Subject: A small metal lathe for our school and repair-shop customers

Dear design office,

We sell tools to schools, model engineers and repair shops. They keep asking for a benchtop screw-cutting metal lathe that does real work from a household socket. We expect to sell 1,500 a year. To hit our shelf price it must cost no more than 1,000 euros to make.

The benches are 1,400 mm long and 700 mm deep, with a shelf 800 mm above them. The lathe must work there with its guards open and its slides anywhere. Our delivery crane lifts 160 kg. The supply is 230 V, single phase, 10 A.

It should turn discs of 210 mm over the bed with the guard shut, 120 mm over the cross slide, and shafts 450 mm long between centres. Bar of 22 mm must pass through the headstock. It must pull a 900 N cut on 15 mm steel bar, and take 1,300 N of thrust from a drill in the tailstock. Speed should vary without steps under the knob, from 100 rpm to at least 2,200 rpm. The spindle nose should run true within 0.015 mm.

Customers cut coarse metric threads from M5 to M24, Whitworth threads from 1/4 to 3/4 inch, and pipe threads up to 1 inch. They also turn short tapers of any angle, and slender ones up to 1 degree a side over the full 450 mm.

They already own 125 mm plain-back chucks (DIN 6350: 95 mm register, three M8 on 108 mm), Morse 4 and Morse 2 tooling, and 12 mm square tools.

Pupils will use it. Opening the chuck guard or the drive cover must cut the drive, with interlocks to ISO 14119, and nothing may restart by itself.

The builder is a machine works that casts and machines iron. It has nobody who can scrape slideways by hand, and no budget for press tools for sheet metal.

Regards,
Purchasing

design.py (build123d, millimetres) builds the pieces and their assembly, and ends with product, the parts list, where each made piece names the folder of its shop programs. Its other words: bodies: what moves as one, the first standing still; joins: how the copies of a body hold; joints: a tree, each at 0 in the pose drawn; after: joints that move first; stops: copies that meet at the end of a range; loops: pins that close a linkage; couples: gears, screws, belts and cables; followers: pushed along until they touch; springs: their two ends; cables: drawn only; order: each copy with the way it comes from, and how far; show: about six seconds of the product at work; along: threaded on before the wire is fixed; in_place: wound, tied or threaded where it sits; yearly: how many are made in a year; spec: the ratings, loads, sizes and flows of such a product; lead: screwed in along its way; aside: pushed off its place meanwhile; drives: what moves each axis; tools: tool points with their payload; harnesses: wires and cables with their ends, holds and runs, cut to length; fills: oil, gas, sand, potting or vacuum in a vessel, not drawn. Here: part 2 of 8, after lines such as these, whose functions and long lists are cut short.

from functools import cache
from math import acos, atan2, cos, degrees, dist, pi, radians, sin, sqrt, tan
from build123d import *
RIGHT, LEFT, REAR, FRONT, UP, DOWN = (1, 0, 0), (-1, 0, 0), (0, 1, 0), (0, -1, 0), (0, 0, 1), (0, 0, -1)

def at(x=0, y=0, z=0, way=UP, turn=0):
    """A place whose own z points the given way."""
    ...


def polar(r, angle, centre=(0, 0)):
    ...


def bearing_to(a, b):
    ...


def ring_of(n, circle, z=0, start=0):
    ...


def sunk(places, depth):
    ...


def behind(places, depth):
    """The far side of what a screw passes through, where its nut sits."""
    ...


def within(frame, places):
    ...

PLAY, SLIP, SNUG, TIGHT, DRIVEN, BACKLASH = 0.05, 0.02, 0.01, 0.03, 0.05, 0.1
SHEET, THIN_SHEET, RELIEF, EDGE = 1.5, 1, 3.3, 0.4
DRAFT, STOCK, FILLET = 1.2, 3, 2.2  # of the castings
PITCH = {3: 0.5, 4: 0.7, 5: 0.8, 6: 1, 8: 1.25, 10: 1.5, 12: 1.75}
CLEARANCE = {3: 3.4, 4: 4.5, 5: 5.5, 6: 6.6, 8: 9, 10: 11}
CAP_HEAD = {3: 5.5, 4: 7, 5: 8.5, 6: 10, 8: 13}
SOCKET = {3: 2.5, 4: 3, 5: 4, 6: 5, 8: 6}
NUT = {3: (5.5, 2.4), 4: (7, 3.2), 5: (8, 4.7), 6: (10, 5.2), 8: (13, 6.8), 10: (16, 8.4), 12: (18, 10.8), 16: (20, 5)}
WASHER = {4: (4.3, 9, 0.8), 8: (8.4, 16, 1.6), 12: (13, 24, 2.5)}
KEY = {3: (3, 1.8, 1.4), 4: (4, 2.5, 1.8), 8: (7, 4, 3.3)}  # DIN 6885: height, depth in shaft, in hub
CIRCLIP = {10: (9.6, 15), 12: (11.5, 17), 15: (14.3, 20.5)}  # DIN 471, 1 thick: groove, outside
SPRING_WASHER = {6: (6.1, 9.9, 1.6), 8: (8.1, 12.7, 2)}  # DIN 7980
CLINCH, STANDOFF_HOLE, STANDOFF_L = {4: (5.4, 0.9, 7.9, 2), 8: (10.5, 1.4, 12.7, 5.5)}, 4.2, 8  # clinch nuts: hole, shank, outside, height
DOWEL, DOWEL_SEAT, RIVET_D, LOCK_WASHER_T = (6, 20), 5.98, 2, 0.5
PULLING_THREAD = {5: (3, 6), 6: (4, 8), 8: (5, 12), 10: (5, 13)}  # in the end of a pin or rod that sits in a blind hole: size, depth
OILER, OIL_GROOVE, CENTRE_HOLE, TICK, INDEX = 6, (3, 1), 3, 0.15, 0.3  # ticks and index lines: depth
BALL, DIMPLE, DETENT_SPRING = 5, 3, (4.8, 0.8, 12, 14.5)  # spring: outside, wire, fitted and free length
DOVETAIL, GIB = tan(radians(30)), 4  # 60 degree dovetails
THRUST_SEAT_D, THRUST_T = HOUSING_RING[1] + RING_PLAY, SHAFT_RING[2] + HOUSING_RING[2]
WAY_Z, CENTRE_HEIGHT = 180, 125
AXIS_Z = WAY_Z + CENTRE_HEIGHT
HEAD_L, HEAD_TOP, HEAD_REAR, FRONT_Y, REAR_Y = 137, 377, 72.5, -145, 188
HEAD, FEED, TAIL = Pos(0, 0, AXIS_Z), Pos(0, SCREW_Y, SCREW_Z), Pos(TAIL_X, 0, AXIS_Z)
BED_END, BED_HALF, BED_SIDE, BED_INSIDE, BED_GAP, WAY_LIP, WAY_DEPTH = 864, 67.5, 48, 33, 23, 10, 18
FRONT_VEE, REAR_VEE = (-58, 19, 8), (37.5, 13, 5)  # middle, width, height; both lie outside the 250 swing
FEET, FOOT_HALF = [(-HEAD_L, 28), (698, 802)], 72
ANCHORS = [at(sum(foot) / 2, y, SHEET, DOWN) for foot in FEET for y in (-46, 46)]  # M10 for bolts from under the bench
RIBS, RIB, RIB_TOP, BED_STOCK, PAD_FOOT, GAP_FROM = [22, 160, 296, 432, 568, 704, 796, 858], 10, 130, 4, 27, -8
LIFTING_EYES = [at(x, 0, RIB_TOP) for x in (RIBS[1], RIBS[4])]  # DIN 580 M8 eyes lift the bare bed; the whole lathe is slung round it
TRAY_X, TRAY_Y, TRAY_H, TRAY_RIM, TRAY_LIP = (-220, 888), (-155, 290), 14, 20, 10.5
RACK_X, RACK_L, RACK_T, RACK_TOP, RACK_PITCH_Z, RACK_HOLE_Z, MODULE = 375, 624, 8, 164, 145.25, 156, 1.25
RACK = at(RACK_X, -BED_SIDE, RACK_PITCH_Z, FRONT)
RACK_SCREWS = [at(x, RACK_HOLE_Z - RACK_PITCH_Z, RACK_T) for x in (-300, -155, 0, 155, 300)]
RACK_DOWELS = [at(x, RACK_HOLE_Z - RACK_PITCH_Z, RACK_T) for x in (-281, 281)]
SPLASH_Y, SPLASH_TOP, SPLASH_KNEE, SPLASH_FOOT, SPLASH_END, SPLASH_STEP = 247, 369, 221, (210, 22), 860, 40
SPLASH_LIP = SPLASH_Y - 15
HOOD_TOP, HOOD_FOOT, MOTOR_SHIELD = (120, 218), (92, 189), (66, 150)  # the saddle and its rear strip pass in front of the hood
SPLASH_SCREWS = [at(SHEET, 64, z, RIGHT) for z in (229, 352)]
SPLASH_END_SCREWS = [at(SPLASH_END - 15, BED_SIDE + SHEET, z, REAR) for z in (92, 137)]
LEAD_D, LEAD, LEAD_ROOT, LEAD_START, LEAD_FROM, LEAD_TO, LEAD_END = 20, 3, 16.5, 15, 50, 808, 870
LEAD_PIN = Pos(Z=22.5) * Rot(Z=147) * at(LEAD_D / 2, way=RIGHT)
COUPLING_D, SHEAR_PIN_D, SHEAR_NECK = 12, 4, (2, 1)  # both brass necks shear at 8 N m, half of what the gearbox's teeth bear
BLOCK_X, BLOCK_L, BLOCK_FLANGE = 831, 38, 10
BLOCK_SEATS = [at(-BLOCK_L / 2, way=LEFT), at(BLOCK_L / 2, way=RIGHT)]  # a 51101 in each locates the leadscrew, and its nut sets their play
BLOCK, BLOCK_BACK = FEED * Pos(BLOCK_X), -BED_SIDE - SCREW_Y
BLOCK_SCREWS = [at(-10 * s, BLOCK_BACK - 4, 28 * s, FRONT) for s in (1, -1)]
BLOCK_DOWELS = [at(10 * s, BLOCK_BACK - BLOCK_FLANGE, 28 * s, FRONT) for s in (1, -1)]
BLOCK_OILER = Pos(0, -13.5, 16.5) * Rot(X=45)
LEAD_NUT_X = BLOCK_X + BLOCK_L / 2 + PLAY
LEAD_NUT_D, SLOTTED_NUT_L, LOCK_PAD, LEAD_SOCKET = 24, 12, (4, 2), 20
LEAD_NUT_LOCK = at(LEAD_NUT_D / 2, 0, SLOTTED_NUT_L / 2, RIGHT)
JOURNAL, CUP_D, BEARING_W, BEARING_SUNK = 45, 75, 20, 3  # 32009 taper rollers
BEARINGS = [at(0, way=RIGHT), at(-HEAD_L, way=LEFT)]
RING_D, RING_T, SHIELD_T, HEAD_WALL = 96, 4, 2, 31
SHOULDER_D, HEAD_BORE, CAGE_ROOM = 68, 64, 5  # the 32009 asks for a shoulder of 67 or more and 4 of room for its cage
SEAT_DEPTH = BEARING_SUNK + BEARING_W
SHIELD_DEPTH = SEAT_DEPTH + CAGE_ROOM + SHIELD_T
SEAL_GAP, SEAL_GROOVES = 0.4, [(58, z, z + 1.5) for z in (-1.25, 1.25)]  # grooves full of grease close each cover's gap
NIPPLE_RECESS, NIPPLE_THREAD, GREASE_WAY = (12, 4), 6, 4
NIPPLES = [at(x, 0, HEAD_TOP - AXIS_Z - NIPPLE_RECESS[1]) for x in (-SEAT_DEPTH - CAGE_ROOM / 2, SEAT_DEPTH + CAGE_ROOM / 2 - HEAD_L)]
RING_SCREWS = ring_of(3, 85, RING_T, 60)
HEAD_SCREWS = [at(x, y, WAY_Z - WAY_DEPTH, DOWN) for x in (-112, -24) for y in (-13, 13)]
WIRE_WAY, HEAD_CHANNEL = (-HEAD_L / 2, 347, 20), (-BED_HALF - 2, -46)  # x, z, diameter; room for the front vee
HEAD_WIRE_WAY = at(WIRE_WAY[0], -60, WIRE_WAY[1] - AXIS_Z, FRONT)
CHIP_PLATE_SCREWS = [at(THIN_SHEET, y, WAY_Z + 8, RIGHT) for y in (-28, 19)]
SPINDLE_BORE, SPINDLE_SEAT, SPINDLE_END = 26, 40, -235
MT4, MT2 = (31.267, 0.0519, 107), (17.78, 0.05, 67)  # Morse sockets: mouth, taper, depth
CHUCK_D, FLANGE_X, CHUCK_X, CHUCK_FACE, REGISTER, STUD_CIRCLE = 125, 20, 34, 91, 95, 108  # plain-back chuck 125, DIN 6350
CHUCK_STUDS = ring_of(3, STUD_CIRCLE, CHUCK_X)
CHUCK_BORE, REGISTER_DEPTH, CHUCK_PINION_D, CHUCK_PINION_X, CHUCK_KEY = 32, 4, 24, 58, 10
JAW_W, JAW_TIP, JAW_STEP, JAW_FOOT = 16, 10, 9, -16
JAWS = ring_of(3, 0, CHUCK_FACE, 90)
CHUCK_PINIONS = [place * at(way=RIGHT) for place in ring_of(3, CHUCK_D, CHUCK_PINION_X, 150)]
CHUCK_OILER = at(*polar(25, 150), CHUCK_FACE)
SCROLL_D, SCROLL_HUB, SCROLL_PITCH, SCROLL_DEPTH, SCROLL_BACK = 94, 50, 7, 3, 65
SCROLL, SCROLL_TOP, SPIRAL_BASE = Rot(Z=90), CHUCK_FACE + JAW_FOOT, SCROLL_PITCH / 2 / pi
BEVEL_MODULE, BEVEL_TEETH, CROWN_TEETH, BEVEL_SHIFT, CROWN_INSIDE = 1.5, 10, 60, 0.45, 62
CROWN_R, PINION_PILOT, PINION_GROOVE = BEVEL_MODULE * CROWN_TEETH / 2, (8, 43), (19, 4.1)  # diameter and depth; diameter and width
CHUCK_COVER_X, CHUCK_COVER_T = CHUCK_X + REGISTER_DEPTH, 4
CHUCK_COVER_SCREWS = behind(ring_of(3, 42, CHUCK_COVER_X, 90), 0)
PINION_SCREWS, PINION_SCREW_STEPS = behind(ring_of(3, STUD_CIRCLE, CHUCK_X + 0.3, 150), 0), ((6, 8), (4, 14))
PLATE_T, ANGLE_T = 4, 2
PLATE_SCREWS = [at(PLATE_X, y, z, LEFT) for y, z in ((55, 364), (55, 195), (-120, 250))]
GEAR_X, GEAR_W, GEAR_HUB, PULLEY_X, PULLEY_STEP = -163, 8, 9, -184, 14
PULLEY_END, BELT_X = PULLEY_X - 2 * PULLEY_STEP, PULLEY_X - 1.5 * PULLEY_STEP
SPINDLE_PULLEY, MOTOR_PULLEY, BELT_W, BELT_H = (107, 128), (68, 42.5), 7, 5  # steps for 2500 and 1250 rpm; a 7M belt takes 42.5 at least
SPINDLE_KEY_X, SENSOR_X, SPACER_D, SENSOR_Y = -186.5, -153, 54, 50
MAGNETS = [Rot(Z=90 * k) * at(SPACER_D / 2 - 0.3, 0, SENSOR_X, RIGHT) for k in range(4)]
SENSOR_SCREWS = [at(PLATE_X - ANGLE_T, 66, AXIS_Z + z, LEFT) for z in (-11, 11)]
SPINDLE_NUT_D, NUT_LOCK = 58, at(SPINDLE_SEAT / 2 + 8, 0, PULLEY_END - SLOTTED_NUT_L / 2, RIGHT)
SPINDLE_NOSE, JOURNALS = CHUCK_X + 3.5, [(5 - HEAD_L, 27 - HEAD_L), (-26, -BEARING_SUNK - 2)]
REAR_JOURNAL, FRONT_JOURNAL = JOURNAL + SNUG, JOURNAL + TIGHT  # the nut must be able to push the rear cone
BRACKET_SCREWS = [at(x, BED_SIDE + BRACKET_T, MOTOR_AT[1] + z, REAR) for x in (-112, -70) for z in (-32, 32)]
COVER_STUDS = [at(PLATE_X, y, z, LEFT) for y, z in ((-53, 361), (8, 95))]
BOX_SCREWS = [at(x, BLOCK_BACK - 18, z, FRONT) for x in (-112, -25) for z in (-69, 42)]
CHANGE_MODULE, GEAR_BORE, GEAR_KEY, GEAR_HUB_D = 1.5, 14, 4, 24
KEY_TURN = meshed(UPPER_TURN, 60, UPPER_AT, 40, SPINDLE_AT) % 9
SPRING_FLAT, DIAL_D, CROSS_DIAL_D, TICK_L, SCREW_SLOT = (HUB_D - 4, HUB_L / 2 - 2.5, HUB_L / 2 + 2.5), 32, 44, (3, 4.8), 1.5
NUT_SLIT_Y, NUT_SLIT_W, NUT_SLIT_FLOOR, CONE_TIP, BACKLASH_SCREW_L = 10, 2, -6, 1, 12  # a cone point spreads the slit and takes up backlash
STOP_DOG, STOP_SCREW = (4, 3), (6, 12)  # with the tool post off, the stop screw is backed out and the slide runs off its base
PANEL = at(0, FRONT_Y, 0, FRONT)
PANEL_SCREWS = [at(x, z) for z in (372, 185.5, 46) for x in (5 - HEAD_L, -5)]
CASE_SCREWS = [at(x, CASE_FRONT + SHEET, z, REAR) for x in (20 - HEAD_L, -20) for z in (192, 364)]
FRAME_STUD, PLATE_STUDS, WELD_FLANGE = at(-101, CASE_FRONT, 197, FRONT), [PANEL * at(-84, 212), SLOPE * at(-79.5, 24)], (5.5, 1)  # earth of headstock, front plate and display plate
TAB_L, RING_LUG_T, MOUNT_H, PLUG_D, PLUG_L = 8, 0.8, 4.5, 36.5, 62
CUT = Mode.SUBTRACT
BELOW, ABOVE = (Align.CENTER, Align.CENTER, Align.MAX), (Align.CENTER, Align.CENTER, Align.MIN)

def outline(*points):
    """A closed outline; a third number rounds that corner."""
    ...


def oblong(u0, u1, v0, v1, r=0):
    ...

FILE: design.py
def chamfered(u0, u1, v0, v1, c):
    return outline((u0, v0 + c), (u0 + c, v0), (u1 - c, v0), (u1, v0 + c), (u1, v1 - c), (u1 - c, v1), (u0 + c, v1), (u0, v1 - c))


def slot(a, b, width):
    with BuildSketch() as sketch:
        with Locations(((a[0] + b[0]) / 2, (a[1] + b[1]) / 2)):
            SlotCenterToCenter(dist(a, b), width, rotation=bearing_to(a, b))
    return sketch.sketch


def bent(points, t=SHEET, r=SHEET):
    """The section of a folded sheet from its middle line; r is the inside radius."""
    ways = [bearing_to(a, b) for a, b in zip(points, points[1:])]
    sides = {1: [], -1: []}
    for point, before, after in zip(points, ways[:1] + ways, ways + ways[-1:]):
        fold = (after - before + 180) % 360 - 180
        for side, edge in sides.items():
            spot = polar(t / 2 / cos(radians(fold / 2)), before + fold / 2 + 90 * side, point)
            edge.append((*spot, r if fold * side > 0 else r + t) if fold else spot)
    return outline(*sides[-1], *sides[1][::-1])


def along_x(sketch, x0, x1, mode=Mode.ADD):
    """Extrudes a sketch drawn in y, z."""
    extrude(Plane.YZ.offset(x0) * sketch, x1 - x0, dir=RIGHT, mode=mode)


def along_y(sketch, y0, y1, mode=Mode.ADD):
    """Extrudes a sketch drawn in x, z."""
    extrude(Plane.XZ.offset(-y0) * sketch, y1 - y0, dir=REAR, mode=mode)


def along_z(sketch, z0, z1, mode=Mode.ADD):
    extrude(Plane.XY.offset(z0) * sketch, z1 - z0, dir=UP, mode=mode)


def block(x0, x1, y0, y1, z0, z1, mode=Mode.ADD):
    with Locations((x0, y0, z0)):
        Box(x1 - x0, y1 - y0, z1 - z0, align=Align.MIN, mode=mode)


def turned(*profile, mode=Mode.ADD):
    """Revolves a closed profile of (diameter, z) or (diameter, z, corner radius) about z."""
    revolve(Plane.XZ * outline(*((d / 2, *rest) for d, *rest in profile)), Axis.Z, mode=mode)


def stepped(start, *steps, bore=0, edge=EDGE, shoulder=0.3):
    """A shaft or sleeve from z = start through steps of (diameter, end); edge chamfers its ends, shoulder its steps and bore."""
    (first, _), (last, end), (lead, tail) = steps[0], steps[-1], edge if isinstance(edge, tuple) else (edge, edge)
    profile = [(first - 2 * lead, start), (first, start + lead)]
    for (a, z), (b, _) in zip(steps, steps[1:]):
        c = shoulder * (abs(a - b) > 1.5)
        profile += [(a, z), (b - 2 * c, z), (b, z + c)] if b > a else [(a, z - c), (a - 2 * c, z), (b, z)]
    c = min(shoulder, lead, bore)
    turned(*dict.fromkeys([*profile, (last, end - tail), (last - 2 * tail, end), (bore + 2 * c, end), (bore, end - c), (bore, start + c), (bore + 2 * c, start)]))


def undercut(d):
    """The diameter of a thread's relief groove, DIN 76."""
    return round(d - 1.6 * PITCH[d], 1)


def hexagon(flats):
    return outline(*(polar(flats / sqrt(3), 60 * k) for k in range(6)))


def octagon(a, b, r):
    """Two corners mirrored about both axes and rounded."""
    return outline(*((su * u, sv * v, r) for su, sv in ((1, 1), (-1, 1), (-1, -1), (1, -1)) for u, v in (a, b)[::su * sv]))


def bosses(places, d, height, mode=Mode.ADD):
    with Locations(*places):
        Cylinder(d / 2, height, align=ABOVE, mode=mode)


def holes(places, d, depth):
    with Locations(*places):
        Cylinder(d / 2, depth, align=BELOW, mode=CUT)


def tabs(terminals, width, length=TAB_L):
    """Flat tabs, DIN 46244."""
    with Locations(*terminals.values()):
        Box(width, 0.8, length, align=ABOVE)


def lead_ins(places, d, edge=EDGE, slope=1):
    with Locations(*places):
        Cone(d / 2, d / 2 + edge, slope * edge, align=BELOW, mode=CUT)


def seats(places, d, depth, edge=EDGE):
    holes(places, d, depth)
    lead_ins(places, d, edge)


def centre_hole(z, way=UP):
    with Locations(at(z=z, way=way)):
        Cone(0, CENTRE_HOLE / 2, CENTRE_HOLE / 2 / tan(radians(30)), align=BELOW, mode=CUT)


def opened_up(places, d, depth, hole):
    """A wider length of a hole, which ends in the drill's cone."""
    holes(places, d, depth)
    lead_ins(sunk(places, depth), hole, (d - hole) / 2, 0.6)


def oiler_seats(places, passage, depth, grip=0):
    opened_up(places, OILER - grip, OILER + 1, passage)
    holes(places, passage, depth)


def bored(d, z0, z1):
    seats([at(z=z1)], d, z1 - z0)
    lead_ins([at(z=z0, way=DOWN)], d)


def drafted(sketch, *depths, draft=DRAFT, mode=Mode.ADD):
    """Extrudes a sketch from the parting, with draft: along its normal, and against it by a second depth."""
    with BuildPart() as p:
        for face, depth in zip((sketch.face(), -sketch.face()), depths):
            extrude(face, depth, taper=draft)
    add(p.part, mode=mode)


def core(place, sketch, depth, r=4):
    """The room that a core leaves below a machined face: drafted, with a rounded floor."""
    with BuildPart() as p:
        extrude(-(Pos(Z=2 * STOCK) * sketch).face(), depth + 2 * STOCK, taper=DRAFT)
        fillet(p.faces().sort_by(Axis.Z)[0].edges(), r)
    return place * p.part


def screw_holes(places, size, depth, counterbore=0):
    """Clearance holes below the places where the heads bear, and room for the heads above."""
    holes(places, CLEARANCE[size], depth)
    if counterbore:
        holes(sunk(places, -counterbore), CAP_HEAD[size] + 1, counterbore)


def countersinks(places, size, depth):
    holes(places, CLEARANCE[size], depth)
    with Locations(*places):
        Cone(size / 2, 1.12 * size, 0.62 * size, align=BELOW, mode=CUT)


def groove(inner, outer, z0, z1):
    turned((inner, z0), (outer, z0), (outer, z1), (inner, z1), mode=CUT)


def flats(across, z0, z1, angles=(0, 180)):
    with Locations(*(Rot(Z=a) for a in angles)):
        block(across / 2, across + 10, -across - 10, across + 10, z0, z1, CUT)


def screw_slot(top):
    block(-10, 10, -SCREW_SLOT / 2, SCREW_SLOT / 2, top - 2, top, CUT)


def index_line(place, length):
    """A 90 degree vee, engraved along the place's x."""
    extrude(place * (Plane.YZ * outline((0, -INDEX), (1, 1 - INDEX), (-1, 1 - INDEX))), length, dir=place.x_axis.direction, mode=CUT)


def ticks(d, angles, z0, z1, cutter=1):
    """Flutes along a drum's rim."""
    bosses([at(*polar((d + cutter) / 2 - TICK, a), z0) for a in angles], cutter, z1 - z0, CUT)


def key_place(d, width, z):
    return Pos(d / 2 - KEY[width][1], 0, z)


def keyseat(d, width, z, length, turn=0):
    with Locations(Rot(Z=turn) * key_place(d, width, z)):
        add(make_key(width, length), mode=CUT)


def keyed_bore(d, width, z0, z1, turn=0, play=0):
    bored(d, z0, z1)
    with Locations(Rot(Z=turn)):
        block(0, d / 2 + KEY[width][2], -(width + play) / 2, (width + play) / 2, z0, z1, CUT)


@cache
def gear(module, teeth, turn=0, shift=0):
    """A 20 degree involute spur gear with a tooth at the angle turn."""
    pressure, pitch = radians(20), module * teeth / 2
    base, root, tip = pitch * cos(pressure), pitch - module * (1.25 - shift), pitch + module * (1 + shift)
    thickness = module * (pi / 2 + 2 * shift * tan(pressure)) - BACKLASH

    def flank(r, side):
        roll = acos(min(base / r, 1))
        return polar(r, side * degrees(thickness / 2 / pitch + tan(pressure) - pressure - tan(roll) + roll))

    foot = max(base, root - 0.05)
    with BuildSketch() as tooth:
        with BuildLine():
            for side in (1, -1):
                ThreePointArc(flank(foot, side), flank((foot + tip) / 2, side), flank(tip, side))
            ThreePointArc(flank(tip, 1), (tip, 0), flank(tip, -1))
            Polyline(flank(foot, 1), flank(root - 0.5, 1), flank(root - 0.5, -1), flank(foot, -1))
        make_face()
    with BuildSketch() as sketch:
        Circle(root)
        with PolarLocations(0, teeth, turn):
            add(tooth.sketch)
    return sketch.sketch


def toothed(module, teeth, z0, z1, turn=0, shift=0):
    """A gear rim whose teeth are chamfered at both ends."""
    tip, c = module * (teeth + 2 + 2 * shift), 0.4 * module
    along_z(gear(module, teeth, turn, shift), z0, z1)
    turned((tip - 3 * c, z0 - c / 2), (tip + 2 * c, z0 - c / 2), (tip + 2 * c, z1 + c / 2), (tip - 3 * c, z1 + c / 2), (tip + c, z1 - 1.5 * c), (tip + c, z0 + 1.5 * c), mode=CUT)


def lead_thread(start, turns, play=0):
    """Cuts Tr20x3 grooves from z = start; play fattens the ridge, for the nut."""
    flank = tan(radians(15))
    half = [(r, LEAD / 4 + (r - LEAD_D / 2 + LEAD / 4) * flank - play) for r in (LEAD_ROOT / 2 + 2.5 * play, LEAD_D / 2 + 0.5)]
    section = outline(*((r, -w) for r, w in half), *half[::-1])
    one_turn = Solid.sweep((Plane.XZ * section).face(), Wire([Edge.make_helix(LEAD, LEAD, LEAD_D / 2)]), is_frenet=True)
    with Locations(*(Pos(Z=start + LEAD * k) for k in range(turns))):
        add(one_turn, mode=CUT, clean=False)


def vee(middle, width, height, z=0):
    return [(middle - width / 2, z), (middle - width / 2 + height, z + height), (middle + width / 2 - height, z + height), (middle + width / 2, z)]


def vee_seat(middle, width, height, z=0):
    """A groove that bears on both flanks of a vee and clears its crest."""
    a, b, c, d = vee(middle, width, height - 0.5, z)
    return outline(a, b, (b[0], z + height + 1.5), (c[0], z + height + 1.5), c, d)


def dovetail(root, height, left=0, right=0, middle=0, z=0):
    """A dovetail's section from half its width at the root; left and right widen it for a gib."""
    top = root + height * DOVETAIL
    return outline((middle - root - left, z), (middle + root + right, z), (middle + top + right, z + height), (middle - top - left, z + height))


def gib_spots(gib, height, spots, out=0):
    """Where the gib screws bear in the middle of a gib, or so far out from there."""
    return [gib * at(GIB / 2 + height / 2 * DOVETAIL + out, y, height / 2, RIGHT) for y in spots]


def gib_wall(root, height, face):
    """From the gib screws' tips to the face that their nuts bear on."""
    return face - root - PLAY - GIB / 2 - height / 2 * DOVETAIL


def vent(x, y, width, pitch):
    """Two columns of air slots about a middle."""
    with BuildSketch() as sketch:
        with Locations((x, y)), GridLocations(48, pitch, 2, 8):
            SlotOverall(40, width)
    return sketch.sketch


def pan(x0, x1, y0, y1, height):
    """A sheet on z = 0 with four sides folded up; two sides lap the ends of the other two."""
    m = SHEET / 2
    for lay, lap, a, b, c, d in ((along_y, SHEET + 0.1, x0, x1, y0, y1), (along_x, 0.3, y0, y1, x0, x1)):
        lay(bent([(a + m, height), (a + m, m), (b - m, m), (b - m, height)]), c + RELIEF, d - RELIEF)
        for wall in (a, b - SHEET):
            lay(oblong(wall, wall + SHEET, RELIEF, height), c + lap, d - lap)


# ======== Standard parts
@cache
def make_cap_screw(d, length):
    with BuildPart() as p:
        stepped(-length, (d, 0), (CAP_HEAD[d], d), shoulder=0)
        along_z(hexagon(SOCKET[d]), 0.45 * d, d, CUT)
    return p.part


@cache
def make_hex_screw(d, length):
    across = NUT[d][0]
    with BuildPart() as p:
        stepped(-length, (d, 0), (1.2 * across, 0.7 * d), edge=(EDGE, 0.11 * across), shoulder=0)
        along_z(hexagon(across), -length, d, Mode.INTERSECT)
    return p.part


@cache
def make_countersunk_screw(d, length):
    with BuildPart() as p:
        turned((0, -length), (d - 0.8, -length), (d, 0.4 - length), (d, -0.62 * d), (2.24 * d, 0), (0, 0))
        along_z(hexagon(0.6 * d), -0.45 * d, 0, CUT)
    return p.part


def cross_recess(d, z0, z1):
    with Locations(Rot(), Rot(Z=90)):
        block(-d / 2, d / 2, -0.4, 0.4, z0, z1, CUT)


@cache
def make_recessed_screw(length):
    with BuildPart() as p:
        turned((0, -length), (4.2, -length), (5, 0.4 - length), (5, -3.1), (9.3, -0.95), (9.3, -0.4), (0, -0.4))  # ISO 7046 M5
        cross_recess(5, -2.8, 0)
    return p.part


def make_drain_plug():
    with BuildPart() as p:
        stepped(-8, (10, 0), (14, 3), shoulder=0)  # DIN 910 M10x1
        along_z(hexagon(10), 3, 9)
    return p.part


def make_oil_plug():
    with BuildPart() as p:
        stepped(-8, (10, 0), (14, 3), shoulder=0)  # DIN 908 M10x1
        along_z(hexagon(5), -2, 3, CUT)
    return p.part


@cache
def make_button_screw(d, length):
    with BuildPart() as p:
        turned((0, -length), (d - 0.8, -length), (d, 0.4 - length), (d, 0), (1.9 * d, 0), (1.9 * d, 0.1 * d), (1.4 * d, 0.42 * d), (0.8 * d, 0.55 * d), (0, 0.55 * d))
        along_z(hexagon(0.6 * d), 0.2 * d, d, CUT)
    return p.part


@cache
def make_pan_screw(d, length):
    head, height = {3: (5.6, 2.4), 4: (8, 3.1)}[d]
    with BuildPart() as p:
        turned((0, -length), (d - 0.8, -length), (d, 0.4 - length), (d, 0), (head, 0), (head, height, height / 2), (0, height))
        cross_recess(d, 0.4 * height, height)
    return p.part


@cache
def make_set_screw(d, length):
    with BuildPart() as p:
        stepped(-length, (d, 0))
        along_z(hexagon(d / 2), -d / 2, 0, CUT)
    return p.part


def make_cone_screw(d, length):
    with BuildPart() as p:
        stepped(-length, (d, 0), edge=((d - CONE_TIP) / 2, EDGE))  # ISO 4027
        along_z(hexagon(d / 2), -d / 2, 0, CUT)
    return p.part


def make_stop_screw():
    d, length = STOP_SCREW
    with BuildPart() as p:
        stepped(0, STOP_DOG, STOP_SCREW, edge=(0.2, EDGE))  # ISO 4028
        along_z(hexagon(d / 2), length - d / 2, length, CUT)
    return p.part


@cache
def make_nut(d, height=None):
    across, height = NUT[d][0], height or NUT[d][1]
    with BuildPart() as p:
        stepped(0, (1.2 * across, height), bore=d, edge=0.11 * across, shoulder=0)
        along_z(hexagon(across), 0, height, Mode.INTERSECT)
    return p.part


@cache
def make_ring(bore, outside, length):
    with BuildPart() as p:
        stepped(0, (outside, length), bore=bore, edge=0)
    return p.part


def make_washer(d):
    return make_ring(*WASHER[d])


def make_knurled_nut():
    with BuildPart() as p:
        stepped(0, (16, 10.4), (32, 18.4), bore=8, shoulder=0)
    return p.part


@cache
def make_clinch_nut(d):
    hole, shank, outside, height = CLINCH[d]
    with BuildPart() as p:
        stepped(-shank, (hole, 0), (outside, height), bore=d, edge=0, shoulder=0)
    return p.part


def make_weld_stud():
    with BuildPart() as p:
        stepped(0, WELD_FLANGE, (4, 12), edge=(0, EDGE), shoulder=0)  # ISO 13918 PT
    return p.part


@cache
def make_spring_washer(d):
    bore, outside, t = SPRING_WASHER[d]
    with BuildPart() as p:
        stepped(0, (outside, t), bore=bore, edge=0)
        block(0, outside, -0.4, 0.4, 0, t, CUT)
    return p.part


@cache
def make_pin(d, length):
    with BuildPart() as p:
        stepped(0, (d, length), edge=d / 10)
    return p.part


@cache
def make_pull_dowel(d, length):
    with BuildPart() as p:
        stepped(-length, (d, 0), edge=(0.8, 0.3))  # ISO 8733, DIN 7979
        seats([at()], *PULLING_THREAD[d])
    return p.part


@cache
def make_lock_washer():
    with BuildPart() as p:
        stepped(0, (8, LOCK_WASHER_T), bore=WASHER[4][0], edge=0)  # DIN 6797 A
        with Locations(*ring_of(8, 8)):
            Box(2, 1, LOCK_WASHER_T, align=ABOVE, mode=CUT)
    return p.part


@cache
def make_drive_rivet():
    with BuildPart() as p:
        turned((0, -5), (1.6, -5), (RIVET_D, -4.5), (RIVET_D, 0), (3.5, 0), (3.5, 1.3, 1), (0, 1.3))
    return p.part


@cache
def make_key(width, length):
    with BuildPart() as p:
        along_x(slot((0, (width - length) / 2), (0, (length - width) / 2), width), 0, KEY[width][0])
    return p.part


@cache
def make_circlip(d):
    with BuildPart() as p:
        stepped(0, (CIRCLIP[d][1], 1), bore=CIRCLIP[d][0], edge=0)
        block(-d, 0, -1, 1, 0, 1, CUT)
    return p.part


@cache
def make_o_ring(bore, cord):
    with BuildPart() as p:
        Torus((bore + cord) / 2, cord / 2)
    return p.part


@cache
def make_ball():
    with BuildPart() as p:
        Sphere(BALL / 2)
    return p.part


@cache
def make_oiler():
    with BuildPart() as p:
        turned((0, -OILER), (OILER - 1, -OILER), (OILER, 0.5 - OILER), (OILER, 0), (3, 0), (3, -0.8), (1.5, -0.1), (0, -0.1))
    return p.part


@cache
def make_grease_nipple():
    with BuildPart() as p:
        stepped(-NIPPLE_THREAD, (6, 0), edge=(EDGE, 0))  # DIN 3405 A
        along_z(hexagon(7), 0, 3.5)
        lead_ins([at(z=3.5)], 2, 1.5)
    return p.part


@cache
def make_bearing_cone():
    with BuildPart() as p:
        turned((JOURNAL, -BEARING_W), (57, -BEARING_W), (66, -4.5), (66, -2), (57, -2), (57, 0), (JOURNAL, 0))
    return p.part


@cache
def make_bearing_cup():
    with BuildPart() as p:
        turned((57.1, -BEARING_W), (CUP_D, -BEARING_W), (CUP_D, -4.5), (66.1, -4.5))
    return p.part


def coil_spring(outside, wire, fitted, free):
    return make_ring(outside - 2 * wire, outside, fitted)


def make_detent_spring():
    return coil_spring(*DETENT_SPRING)


# ======== Bed, tray and splash guard
def mirrored(half):
    return [*half, *((-u, *rest) for u, *rest in half[::-1])]


def way_line(stock=0):
    """The ways from front to rear, with a relief for the grinding wheel beside each vee."""
    (a, b, c, d), (e, f, g, h), low = vee(*FRONT_VEE, WAY_Z + stock), vee(*REAR_VEE, WAY_Z + stock), WAY_Z - 1
    return [a, b, c, d, (d[0], low), (d[0] + 2, low), (d[0] + 2, d[1]), (BED_GAP, d[1]), (BED_GAP, low), (e[0], low), e, f, g, h, (h[0], low), (h[0] + 2, low), (h[0] + 2, h[1]), (BED_HALF, h[1])]


def bed_cuts(stock=0):
    """The sections that are milled along the bed, each with the x where it starts: ways, both sides, clamp channel."""
    over, roof = WAY_Z + 20, WAY_Z - WAY_DEPTH
    side = [(BED_SIDE, PAD_FOOT), (80, PAD_FOOT), (80, over), (BED_HALF, over), (BED_HALF, WAY_Z - WAY_LIP), (BED_SIDE, WAY_Z - WAY_LIP, 1.5)]
    channel = mirrored([(BED_INSIDE - 0.5, roof - 10), (BED_INSIDE - 0.5, roof, 1), (BED_GAP, roof), (BED_GAP, over)])
    return [([*way_line(stock), (BED_HALF, over), (-BED_HALF, over)], -HEAD_L), (side, -HEAD_L), (mirrored(side)[len(side):], -HEAD_L), (channel, GAP_FROM)]


@cache
def bed_body():
    """The bed's outside as cast, parted along its middle."""
    (left, left_toe), (right_heel, right), s = *FEET, BED_STOCK
    left, end, foot, side, edge = left - s - 1.5, BED_END + s + 1.5, SHEET - s - 1.5, BED_SIDE + s, BED_HALF + s
    with BuildPart() as p:
        along_x(outline((side, foot), (side, WAY_Z - WAY_LIP - s - 1, 4), (edge, WAY_Z - WAY_LIP - s), (edge, WAY_Z + s), *vee(REAR_VEE[0], REAR_VEE[1] + s, REAR_VEE[2], WAY_Z + s)[::-1],
                        *vee(FRONT_VEE[0], FRONT_VEE[1] + 2 * s, FRONT_VEE[2], WAY_Z + s)[::-1], (-edge, WAY_Z - WAY_LIP - s), (-side, WAY_Z - WAY_LIP - s - 1, 4), (-side, foot)), left, end)
        # Sunk panels in both sides leave the rack's band and the end pads proud
        panel = outline((29, -20), (end + 10, -20), (end + 10, 74), (792, 74, 3), (792, 135, 14), (29, 135, 8))
        with BuildPart(mode=CUT) as panels:
            extrude(-(Plane.XZ.offset(side) * panel).face(), s + 3, taper=20)
            fillet(panels.faces().sort_by(Axis.Y)[-1].edges(), 3)
            mirror(about=Plane.XZ)
        for a, b in ((left, left_toe), (right_heel, right)):
            with BuildPart():
                along_x(outline(*mirrored([(FOOT_HALF, foot), (FOOT_HALF, 16.5, 3), (62, 17, 2), (60, 22, 2), (47, 23, 8), (44, 40)])), a, b)
                along_z(oblong(a, b, -FOOT_HALF, FOOT_HALF, 8), foot, WAY_Z, Mode.INTERSECT)
        drafted(Plane.XZ * outline((left, foot), (left_toe, foot), (left_toe, 44, 12), (95, 67.5, 20), (637, 67.5, 20), (right_heel, 44, 12), (right_heel, foot), (right, foot),
                                   (right, 46, 12), (end, 72, 14), (end, WAY_Z + 20), (left, WAY_Z + 20)), 75, 75, mode=Mode.INTERSECT)
    return p.part


@cache
def bed_core():
    """The bays between the cross ribs and the tailstock clamp's channel."""
    wide = BED_INSIDE + (RIB_TOP + 10) * tan(radians(DRAFT))
    with BuildPart() as p:
        for a, b in zip([RIB / 2 - HEAD_L, *RIBS], RIBS):
            drafted(Plane.XY.offset(-10) * oblong(a + RIB / 2, b - RIB / 2, -wide, wide, 11), RIB_TOP + 10)
        holes(LIFTING_EYES, 26, RIB_TOP + 10)
        along_z(oblong(RIB - HEAD_L, BED_END + 20, -BED_INSIDE, BED_INSIDE, 8), RIB_TOP, WAY_Z - WAY_DEPTH - STOCK)
        fillet(p.faces().sort_by(Axis.Z)[-1].edges(), 3)
        along_z(oblong(GAP_FROM, BED_END + 20, STOCK - BED_GAP, BED_GAP - STOCK, 8), RIB_TOP, WAY_Z + 20)
    return p.part


def make_bed():
    with BuildPart() as p:
        add(bed_body())
        add(bed_core(), mode=CUT)
        block(-HEAD_L, BED_END, -80, 80, SHEET, WAY_Z + 20, Mode.INTERSECT)
        for section, start in bed_cuts():
            along_x(outline(*section), start, BED_END, CUT)
        holes(ANCHORS, 10, 18)
        screw_holes(HEAD_SCREWS, 8, WAY_DEPTH, STOCK)
        holes(LIFTING_EYES, 8, 20)
        holes(within(RACK, RACK_SCREWS), 5, 27)
        holes(within(RACK, RACK_DOWELS) + within(BLOCK, BLOCK_DOWELS), DOWEL[0], 27)
        holes(within(BLOCK, BLOCK_SCREWS) + SPLASH_END_SCREWS, 6, 22)
        holes(within(FEED, sunk(BOX_SCREWS, 12)) + BRACKET_SCREWS + COVER_STUDS[1:], 8, 24)
    return p.part


def make_rack():
    pitch, flank = pi * MODULE, tan(radians(20))
    gaps = int(RACK_L / 2 / pitch - 0.5)
    gap = [(side * (pitch / 4 + BACKLASH / 2 - z * flank), z) for side, z in ((-1, -MODULE), (-1, 1.25 * MODULE), (1, 1.25 * MODULE), (1, -MODULE))]
    top = RACK_TOP - RACK_PITCH_Z
    with BuildPart() as p:
        along_z(outline((-RACK_L / 2, -MODULE), *((k * pitch + x, z) for k in range(-gaps, gaps + 1) for x, z in gap), (RACK_L / 2, -MODULE), (RACK_L / 2, top), (-RACK_L / 2, top)), 0, RACK_T)
        countersinks(RACK_SCREWS, 5, RACK_T)
        holes(RACK_DOWELS, DOWEL_SEAT, RACK_T)
    return p.part


def make_chip_tray():
    m, hem, floor = SHEET / 2, TRAY_H - TRAY_LIP, TRAY_RIM - SHEET + RELIEF
    side = [(m, hem), (m, TRAY_H - m), (TRAY_RIM - m, TRAY_H - m), (TRAY_RIM - m, m)]
    mitre = [(0, RELIEF + 0.3), (RELIEF, RELIEF + 0.3), (TRAY_RIM - RELIEF, TRAY_RIM - RELIEF + 0.3), (TRAY_RIM - RELIEF, floor)]
    with BuildPart() as p:
        # Each side rises, turns out as a mitred rim and hangs down as a lip
        for lay, way, lap, (a, b), (c, d) in ((along_y, 1, SHEET + 0.1, TRAY_X, TRAY_Y), (along_x, -1, 0.3, TRAY_Y, TRAY_X)):
            end = [*((a + u, v) for u, v in mitre), *((b - u, v) for u, v in mitre[::-1])]
            plan = [*((u, c + v) for u, v in end), *((u, d - v) for u, v in end[::-1])]
            with BuildPart():
                lay(bent([*((a + u, z) for u, z in side), *((b - u, z) for u, z in side[::-1])]), c, d)
                along_z(outline(*(point[::way] for point in plan[::way])), 0, TRAY_H, Mode.INTERSECT)
                for lip, wall in ((a, a + TRAY_RIM - SHEET), (b - SHEET, b - TRAY_RIM)):
                    lay(oblong(lip, lip + SHEET, hem, TRAY_H - RELIEF), c + lap, d - lap)
                    lay(oblong(wall, wall + SHEET, RELIEF, TRAY_H - RELIEF), c + TRAY_RIM - SHEET + lap, d - TRAY_RIM + SHEET - lap)
        screw_holes(behind(ANCHORS, 0), 10, SHEET)
    return p.part


def make_splash_wall():
    m = SHEET / 2
    with BuildPart() as p:
        along_x(bent([(SPLASH_LIP + m, SPLASH_TOP - 7.5), (SPLASH_LIP + m, SPLASH_TOP + m), (SPLASH_Y + m, SPLASH_TOP + m), (SPLASH_Y + m, SPLASH_KNEE), (SPLASH_FOOT[0] + m, SPLASH_FOOT[1])]), SHEET, SPLASH_END)
        block(0, SPLASH_STEP, 0, SPLASH_Y + 5, 0, SPLASH_KNEE + 0.3, CUT)
    return p.part


def make_splash_side():
    m, rear = SHEET / 2, SPLASH_Y + SHEET
    with BuildPart() as p:
        along_y(bent([(m, SPLASH_TOP - 2), (m, SPLASH_KNEE - m), (SPLASH_STEP - m, SPLASH_KNEE - m), (SPLASH_STEP - m, SPLASH_FOOT[1])]), 56, rear)
        along_x(outline((56, SPLASH_TOP), (56, SPLASH_KNEE + SHEET), (HOOD_TOP[0], SPLASH_KNEE + SHEET), HOOD_TOP, HOOD_FOOT, (HOOD_FOOT[0], MOTOR_SHIELD[1]), MOTOR_SHIELD,
                        (MOTOR_SHIELD[0], 67), (200, 50), (200, SPLASH_FOOT[1]), (SPLASH_FOOT[0] + SHEET, SPLASH_FOOT[1]), (rear, SPLASH_KNEE - 3 * SHEET), (rear, SPLASH_TOP)), 0, SPLASH_STEP, Mode.INTERSECT)
        screw_holes(SPLASH_SCREWS, 6, SHEET)
    return p.part


def make_motor_hood():
    with BuildPart() as p:
        along_x(bent([(y + 2, z - 1) for y, z in (HOOD_TOP, HOOD_FOOT)]), 1, SPLASH_STEP - SHEET)
    return p.part


def make_splash_end():
    m, rear = SHEET / 2, SPLASH_Y + SHEET
    with BuildPart() as p:
        along_z(bent([(SPLASH_END - 24, BED_SIDE + m), (SPLASH_END + m, BED_SIDE + m), (SPLASH_END + m, rear)]), 0, SPLASH_TOP + SHEET)
        along_x(outline((BED_SIDE, 148), (BED_SIDE, 78), (BED_SIDE + 5, 78), (88, 29), (SPLASH_FOOT[0] + SHEET, SPLASH_FOOT[1]), (rear, SPLASH_KNEE), (rear, SPLASH_TOP + SHEET),
                        (SPLASH_LIP, SPLASH_TOP + SHEET), (185, 148, 20)), SPLASH_END - 24, SPLASH_END + SHEET, Mode.INTERSECT)
        screw_holes(SPLASH_END_SCREWS, 6, SHEET)
    return p.part


# ======== Leadscrew
def leadscrew_blank():
    relief = LEAD_ROOT - 0.5  # run-out groove at the gearbox end
    with BuildPart() as p:
        stepped(LEAD_START, (LEAD_D, LEAD_FROM - 2.5), (relief, LEAD_FROM), (LEAD_D, LEAD_TO), (relief, BLOCK_X - BLOCK_L / 2), (12 - PLAY, LEAD_NUT_X - 0.5), (8.4, LEAD_NUT_X + 2), (10, LEAD_END), edge=0.7)
        seats([at(z=LEAD_START, way=DOWN)], COUPLING_D, LEAD_SOCKET)
        holes([LEAD_PIN], SHEAR_PIN_D - TIGHT, LEAD_D)
    return p.part


def make_leadscrew():
    with BuildPart() as p:
        add(leadscrew_blank())
        lead_thread(LEAD_FROM - 1, (LEAD_TO - LEAD_FROM) // LEAD + 2)
    return p.part


def make_leadscrew_pin():
    """The feed's weak link, necked where the leadscrew meets the gearbox's shaft."""
    neck, width = SHEAR_NECK
    with BuildPart() as p:
        stepped(-LEAD_D / 2, (SHEAR_PIN_D, LEAD_D / 2))
        for z in (-COUPLING_D / 2, COUPLING_D / 2):
            groove(neck, SHEAR_PIN_D + 1, z - width / 2, z + width / 2)
    return p.part

def block_body():
    """The end block as cast, parted across its middle."""
    half = [(BLOCK_BACK + STOCK, 36), (BLOCK_BACK - BLOCK_FLANGE, 36, 1.5), (BLOCK_BACK - BLOCK_FLANGE, 20, 2), (-10, 20), (-17, 13)]
    with BuildPart() as p:
        drafted(Plane.YZ * outline(*half, *((y, -z, *r) for y, z, *r in half[::-1])), BLOCK_L / 2 + 2, BLOCK_L / 2 + 2)
    return p.part


def make_leadscrew_block():
    with BuildPart() as p:
        add(block_body())
        block(-BLOCK_L / 2, BLOCK_L / 2, -20, BLOCK_BACK, -40, 40, Mode.INTERSECT)
        holes(BLOCK_SEATS[:1], 12, BLOCK_L)
        seats(BLOCK_SEATS, THRUST_SEAT_D, THRUST_T)
        screw_holes(BLOCK_SCREWS, 6, 4, 6)
        holes(BLOCK_DOWELS, DOWEL_SEAT, BLOCK_FLANGE)
        oiler_seats([BLOCK_OILER], 3, 20)
    return p.part


def hook_slot(d):
    return [(d / 2 + 2, 2.5), (d / 2 - 3, 2.5, 1.6), (d / 2 - 3, -2.5, 1.6), (d / 2 + 2, -2.5)]


def slotted_nut(thread, d, z, lock):
    """A nut for a hook spanner, locked by a set screw over a brass pad."""
    stepped(z, (d, z + SLOTTED_NUT_L), bore=thread, edge=1)
    for place in ring_of(4, 0, start=45):
        along_z(place * outline(*hook_slot(d)), z, z + SLOTTED_NUT_L, CUT)
    holes(sunk([lock], -2), 5, 12)


@cache
def make_lock_pad():
    return make_ring(0, *LOCK_PAD)


def make_leadscrew_nut():
    with BuildPart() as p:
        slotted_nut(10, LEAD_NUT_D, 0, LEAD_NUT_LOCK)
    return p.part


# ======== Headstock
@cache
def headstock_bays():
    """The switch bay in front and the spindle bay behind."""
    front, top, foot = FRONT_Y + SHEET, HEAD_TOP - AXIS_Z, -CENTRE_HEIGHT
    return [core(at(0, front, 0, FRONT), oblong(10 - HEAD_L, -10, foot + 20, top - 10, 10), -60 - front),
            core(at(0, HEAD_REAR, 0, REAR), oblong(HEAD_WALL - HEAD_L, -HEAD_WALL, 10 - top, -foot - 20, 12), HEAD_REAR + 50)]


def make_headstock():
    front, top, foot = FRONT_Y + SHEET, HEAD_TOP - AXIS_Z, -CENTRE_HEIGHT
    with BuildPart() as p:
        block(-HEAD_L, 0, front, HEAD_REAR, foot, top)
        chamfer(p.edges().filter_by(Axis.Y).group_by(Axis.Z)[-1], 1)
        # It stands on the tailstock's vee and flat
        along_x(vee_seat(*REAR_VEE, foot), -HEAD_L, 0, CUT)
        block(-HEAD_L, 0, *HEAD_CHANNEL, foot, foot + 10, CUT)
        block(-HEAD_L, 0, BED_GAP, HEAD_REAR, foot, foot + 0.5, CUT)
        add(headstock_bays(), mode=CUT)
        seats([HEAD_WIRE_WAY], WIRE_WAY[2], 10, 1)
        seats(BEARINGS, CUP_D - TIGHT, SEAT_DEPTH, 0.8)
        holes(BEARINGS, SHOULDER_D, SHIELD_DEPTH)
        holes(BEARINGS[:1], HEAD_BORE, HEAD_L)
        bosses(NIPPLES, *NIPPLE_RECESS, CUT)
        holes(NIPPLES, 6, NIPPLE_THREAD + 3)
        holes(NIPPLES, GREASE_WAY, top - SHOULDER_D / 2)
        holes([side * screw for side in BEARINGS for screw in RING_SCREWS], 4, 15)
        with Locations(HEAD.inverse()):
            holes(HEAD_SCREWS, 8, 35)
            holes(within(PANEL, PANEL_SCREWS[:4]) + CHIP_PLATE_SCREWS, 4, 14)
            holes(PLATE_SCREWS + SPLASH_SCREWS, 6, 20)
            holes(CASE_SCREWS, 5, 14)
            holes(behind([FRAME_STUD], 0), 4, 12)
            screw_holes(sunk(SENSOR_SCREWS, ANGLE_T + PLATE_T), 4, 3)  # room for the screws' tips
            holes(COVER_STUDS[:1], 8, 21)
    return p.part


def make_chip_plate():
    """Its tongue keeps swarf out of the bed under the headstock."""
    (_, front, z), (_, rear, _) = (screw.position for screw in CHIP_PLATE_SCREWS)
    half, foot = BED_GAP - 0.5, WAY_Z + 1
    with BuildPart() as p:
        along_x(outline((-half, foot), (-half, RIB_TOP + 1, 2), (half, RIB_TOP + 1, 2), (half, foot), (rear + 5, foot + 2), (rear + 5, z + 5, 3), (front - 5, z + 5, 3), (front - 5, foot)), 0, THIN_SHEET)
        screw_holes(CHIP_PLATE_SCREWS, 4, THIN_SHEET)
    return p.part


@cache
def make_grease_shield():
    """Pressed against its own shoulder behind each bearing, clear of the cage."""
    with BuildPart() as p:
        stepped(0, (SHOULDER_D + DRIVEN, SHIELD_T), bore=JOURNAL + SEAL_GAP, shoulder=0)
    return p.part


@cache
def make_bearing_cover():
    with BuildPart() as p:
        stepped(-2.5, (CUP_D - 4 * PLAY, 0), (RING_D, RING_T), bore=SPACER_D + SEAL_GAP)
        for floor, start, end in SEAL_GROOVES:
            groove(SPACER_D, floor, start, end)
        screw_holes(RING_SCREWS, 4, RING_T)
    return p.part


def morse_socket(size, mouth_z, way, stock=0):
    mouth, taper, depth = size
    return [(0, mouth_z), (mouth - 2 * stock, mouth_z), (mouth - 2 * stock - taper * depth, mouth_z + way * depth), (0, mouth_z + way * depth)]


def make_spindle():
    rear, front = JOURNALS
    with BuildPart() as p:
        stepped(SPINDLE_END, (SPINDLE_SEAT, PULLEY_END - 1), (37.5, PULLEY_END + 2), (SPINDLE_SEAT - SLIP, rear[0] - 2), (SPINDLE_SEAT - 0.6, rear[0]), (REAR_JOURNAL, rear[1]), (JOURNAL - 1, front[0]),
                (FRONT_JOURNAL, front[1]), (JOURNAL - 0.6, -BEARING_SUNK), (SPACER_D, FLANGE_X), (CHUCK_D, CHUCK_X), (REGISTER, SPINDLE_NOSE), bore=SPINDLE_BORE, edge=(1, 0.8), shoulder=0.5)
        turned(*morse_socket(MT4, SPINDLE_NOSE, -1), mode=CUT)  # Morse 4
        keyseat(SPINDLE_SEAT, 8, SPINDLE_KEY_X, 45, KEY_TURN)
        screw_holes(CHUCK_STUDS, 8, CHUCK_X - FLANGE_X)
    return p.part


def make_spindle_spacer():
    with BuildPart() as p:
        stepped(GEAR_X, (SPACER_D, BEARING_SUNK - HEAD_L), bore=SPINDLE_SEAT)
        holes(sunk(MAGNETS, -1), 6.1, 4)
    return p.part


def make_spindle_gear():
    with BuildPart() as p:
        toothed(CHANGE_MODULE, 40, -GEAR_W, 0)
        stepped(PULLEY_X - GEAR_X, (SPACER_D, -GEAR_W), edge=(EDGE, 0))
        keyed_bore(SPINDLE_SEAT, 8, PULLEY_X - GEAR_X, 0)
    return p.part


def pulley(sizes):
    """Two steps with 60 degree grooves for a 7M belt."""
    depth, flank = BELT_H + 0.3, tan(radians(30))
    stepped(0, *((d, (k + 1) * PULLEY_STEP) for k, d in enumerate(sizes)), shoulder=EDGE)
    for k, d in enumerate(sizes):
        half = [(d + 2, BELT_W / 2 + flank), (d - 2 * depth, BELT_W / 2 - depth * flank)]
        turned(*((across, (k + 0.5) * PULLEY_STEP + side * w) for side in (1, -1) for across, w in half[::side]), mode=CUT)


def make_spindle_pulley():
    with BuildPart() as p:
        pulley(SPINDLE_PULLEY)
        keyed_bore(SPINDLE_SEAT, 8, 0, 2 * PULLEY_STEP)
    return p.part


def make_spindle_nut():
    with BuildPart() as p:
        slotted_nut(SPINDLE_SEAT, SPINDLE_NUT_D, PULLEY_END - SLOTTED_NUT_L, NUT_LOCK)
    return p.part


# ======== Chuck
def jaw_section(play=0):
    foot = JAW_FOOT - SCROLL_DEPTH + 4 * (PLAY - play)
    half = [(JAW_W / 2 + play, z) for z in (foot, -12 + play)] + [(JAW_W / 2 - 3.5 + play, z) for z in (-12 + play, -5 - play)] + [(JAW_W / 2 + play, z) for z in (-5 - play, 30)]
    return outline(*mirrored(half))


def make_chuck():
    with BuildPart() as slot_way:
        along_x(jaw_section(PLAY), 0, CHUCK_D)
    with BuildPart() as p:
        stepped(CHUCK_X, (CHUCK_D, CHUCK_FACE), bore=CHUCK_BORE, edge=(0.8, 1.6))
        holes([at(z=CHUCK_X, way=DOWN)], REGISTER, REGISTER_DEPTH + CHUCK_COVER_T)
        groove(SCROLL_HUB - PLAY, REGISTER, CHUCK_X, SCROLL_TOP)
        holes(behind(CHUCK_STUDS, 0), 8, 15)
        with Locations(*JAWS):
            add(slot_way.part, mode=CUT)
        holes(CHUCK_PINIONS, CHUCK_PINION_D, 20)
        holes(CHUCK_PINIONS, PINION_PILOT[0], PINION_PILOT[1] + 1)
        for d, length in PINION_SCREW_STEPS:
            holes(sunk(PINION_SCREWS, -3), d, length + 3)
        holes(CHUCK_COVER_SCREWS, 4, 15)
        oiler_seats([CHUCK_OILER], 2.5, -JAW_FOOT + SCROLL_DEPTH)
        holes([at(*polar(47, 30), CHUCK_FACE)], 19, 1)
    return p.part


def spiral(start, angle):
    """A point of the scroll's flank, an involute that crosses the first jaw's line at start."""
    return polar(SPIRAL_BASE, angle + 90, polar(start + SCROLL_PITCH * angle / 360, angle))


def make_chuck_scroll():
    top, floor, slope = SCROLL_TOP - PLAY, SCROLL_TOP - SCROLL_DEPTH, tan(radians(20))
    line = BEVEL_MODULE * (BEVEL_TEETH / 2 + BEVEL_SHIFT)
    gap = outline(*mirrored([(pi * BEVEL_MODULE / 4 + BACKLASH - h * slope, line + h) for h in (-2 * BEVEL_MODULE, 1.25 * BEVEL_MODULE)]))
    tips = [(d, CHUCK_PINION_X + (line - BEVEL_MODULE) * d / 2 / CROWN_R) for d in (CROWN_INSIDE, SCROLL_D)]
    with BuildPart() as tooth_gap:
        loft([Plane.YZ.offset(r) * gap.scale(r / CROWN_R) for r in (CROWN_INSIDE / 2 - 1, SCROLL_D / 2 + 1)])
    with BuildPart() as p:
        with BuildSketch(Plane.XY.offset(floor)):
            with BuildLine():
                flanks, angles = (3 * SCROLL_PITCH, 3.5 * SCROLL_PITCH), range(0, 4 * 360, 60)
                for start in flanks:
                    for a in angles:
                        ThreePointArc(*(spiral(start, a + k * angles.step / 2) for k in range(3)))
                for a in (angles.start, angles.stop):
                    Line(*(spiral(start, a) for start in flanks))
            make_face()
            Circle(SCROLL_D / 2, mode=Mode.INTERSECT)
            Circle(SCROLL_HUB / 2, mode=CUT)
        extrude(amount=top - floor)
        turned((SCROLL_HUB, SCROLL_BACK), (CROWN_INSIDE, SCROLL_BACK), *tips, (SCROLL_D, floor), (SCROLL_HUB, floor))
        with Locations(*ring_of(CROWN_TEETH, 0, CHUCK_PINION_X)):
            add(tooth_gap.part, mode=CUT)
    return p.part


def chuck_jaw(number):
    """Each jaw's teeth lie a third of a pitch further out; their lens shape fits the spiral at every radius."""
    top, foot, half = 3 * JAW_STEP - 1, JAW_FOOT - SCROLL_DEPTH, SCROLL_PITCH / 4 - PLAY
    steps = []
    for k, d in enumerate((CHUCK_D, 90, 54)):
        z = top - (2 - k) * JAW_STEP
        ridges = [(d - cut, z - drop) for drop, cut in ((JAW_STEP, 1.6), (7.5, 1.6), (7, 0), (5.5, 0), (4.8, 1.4), (4, 0), (3, 0), (2.3, 1.4), (1.5, 0))]
        tread = [(d, z - 1.2), (d - 1.4, z - 0.5), (d - 14, z - 0.5), (d - 14, z)] if k < 2 else [(d, z - 0.7), (d - 1.4, z)]  # the lower steps have a raised seat
        steps += [*(ridges if k else [(d, JAW_FOOT)]), *tread]
    with BuildSketch() as tooth:
        with Locations((half - SCROLL_HUB / 2, SPIRAL_BASE)):
            Circle(SCROLL_HUB / 2)
        with Locations((-half - SCROLL_D / 2, SPIRAL_BASE)):
            Circle(SCROLL_D / 2, mode=CUT)
    with BuildPart() as p:
        turned((0, JAW_FOOT), *steps, (0, top))
        for k in range(3, 8):
            along_z(Pos(SCROLL_PITCH * (k + 3 / 4 + (number - 1) / 3)) * tooth.sketch, foot, JAW_FOOT)
        along_x(jaw_section(), JAW_TIP, CHUCK_D, Mode.INTERSECT)
        along_z(outline((JAW_TIP, -1.5), (JAW_TIP + 9, -12), (CHUCK_D, -12), (CHUCK_D, 12), (JAW_TIP + 9, 12), (JAW_TIP, 1.5)), foot, top, Mode.INTERSECT)
        for z in range(0, top - 2, 5):
            along_y(outline((JAW_TIP, z - 0.8), (JAW_TIP + 1, z), (JAW_TIP, z + 0.8)), -JAW_W, JAW_W, CUT)
    return p.part


def make_chuck_jaw_1():
    return chuck_jaw(1)


def make_chuck_jaw_2():
    return chuck_jaw(2)


def make_chuck_jaw_3():
    return chuck_jaw(3)


@cache
def make_chuck_pinion():
    (pilot, end), head, (neck, width) = PINION_PILOT, CHUCK_PINION_D - PLAY, PINION_GROOVE
    teeth, heel, seat = gear(BEVEL_MODULE, BEVEL_TEETH, 90, BEVEL_SHIFT), (REGISTER - CHUCK_D) / 2, (STUD_CIRCLE - CHUCK_D) / 2
    with BuildPart() as p:
        loft([Pos(Z=r - CHUCK_D / 2) * teeth.scale(r / CROWN_R) for r in (CROWN_INSIDE / 2, REGISTER / 2)], ruled=True)
        turned((0, -end), (pilot - PLAY, -end), (pilot - PLAY, heel), (head, heel), (head, -2.2), (21, -1), (16, -1), (11, -3.5), (0, -3.5))
        groove(neck, CHUCK_PINION_D, seat - width / 2, seat + width / 2)
        Box(CHUCK_KEY, CHUCK_KEY, 12, align=BELOW, mode=CUT)
    return p.part


@cache
def make_chuck_pinion_screw():
    """It seats on its shoulder, with its dog free in the pinion's groove."""
    (d, shoulder), (dog, length) = PINION_SCREW_STEPS
    with BuildPart() as p:
        stepped(-length, (dog - PLAY, -shoulder), (d, 0), shoulder=0)
        along_z(hexagon(3), -3, 0, CUT)
    return p.part


def make_chuck_cover():
    """Its three lugs keep the scroll against the jaws."""
    with BuildPart() as p:
        stepped(CHUCK_COVER_X, (REGISTER - 4 * PLAY, CHUCK_COVER_X + CHUCK_COVER_T), (CROWN_INSIDE - 3, SCROLL_BACK - PLAY), bore=CHUCK_BORE)
        holes([at(z=CHUCK_COVER_X + CHUCK_COVER_T, way=DOWN)], SCROLL_HUB + 0.5, SCROLL_BACK)
        with Locations(*CHUCK_PINIONS):
            Box(2 * PINION_PILOT[0], 2 * PINION_PILOT[0], CHUCK_D / 2, align=BELOW, mode=CUT)
        countersinks(CHUCK_COVER_SCREWS, 4, CHUCK_COVER_T)
    return p.part
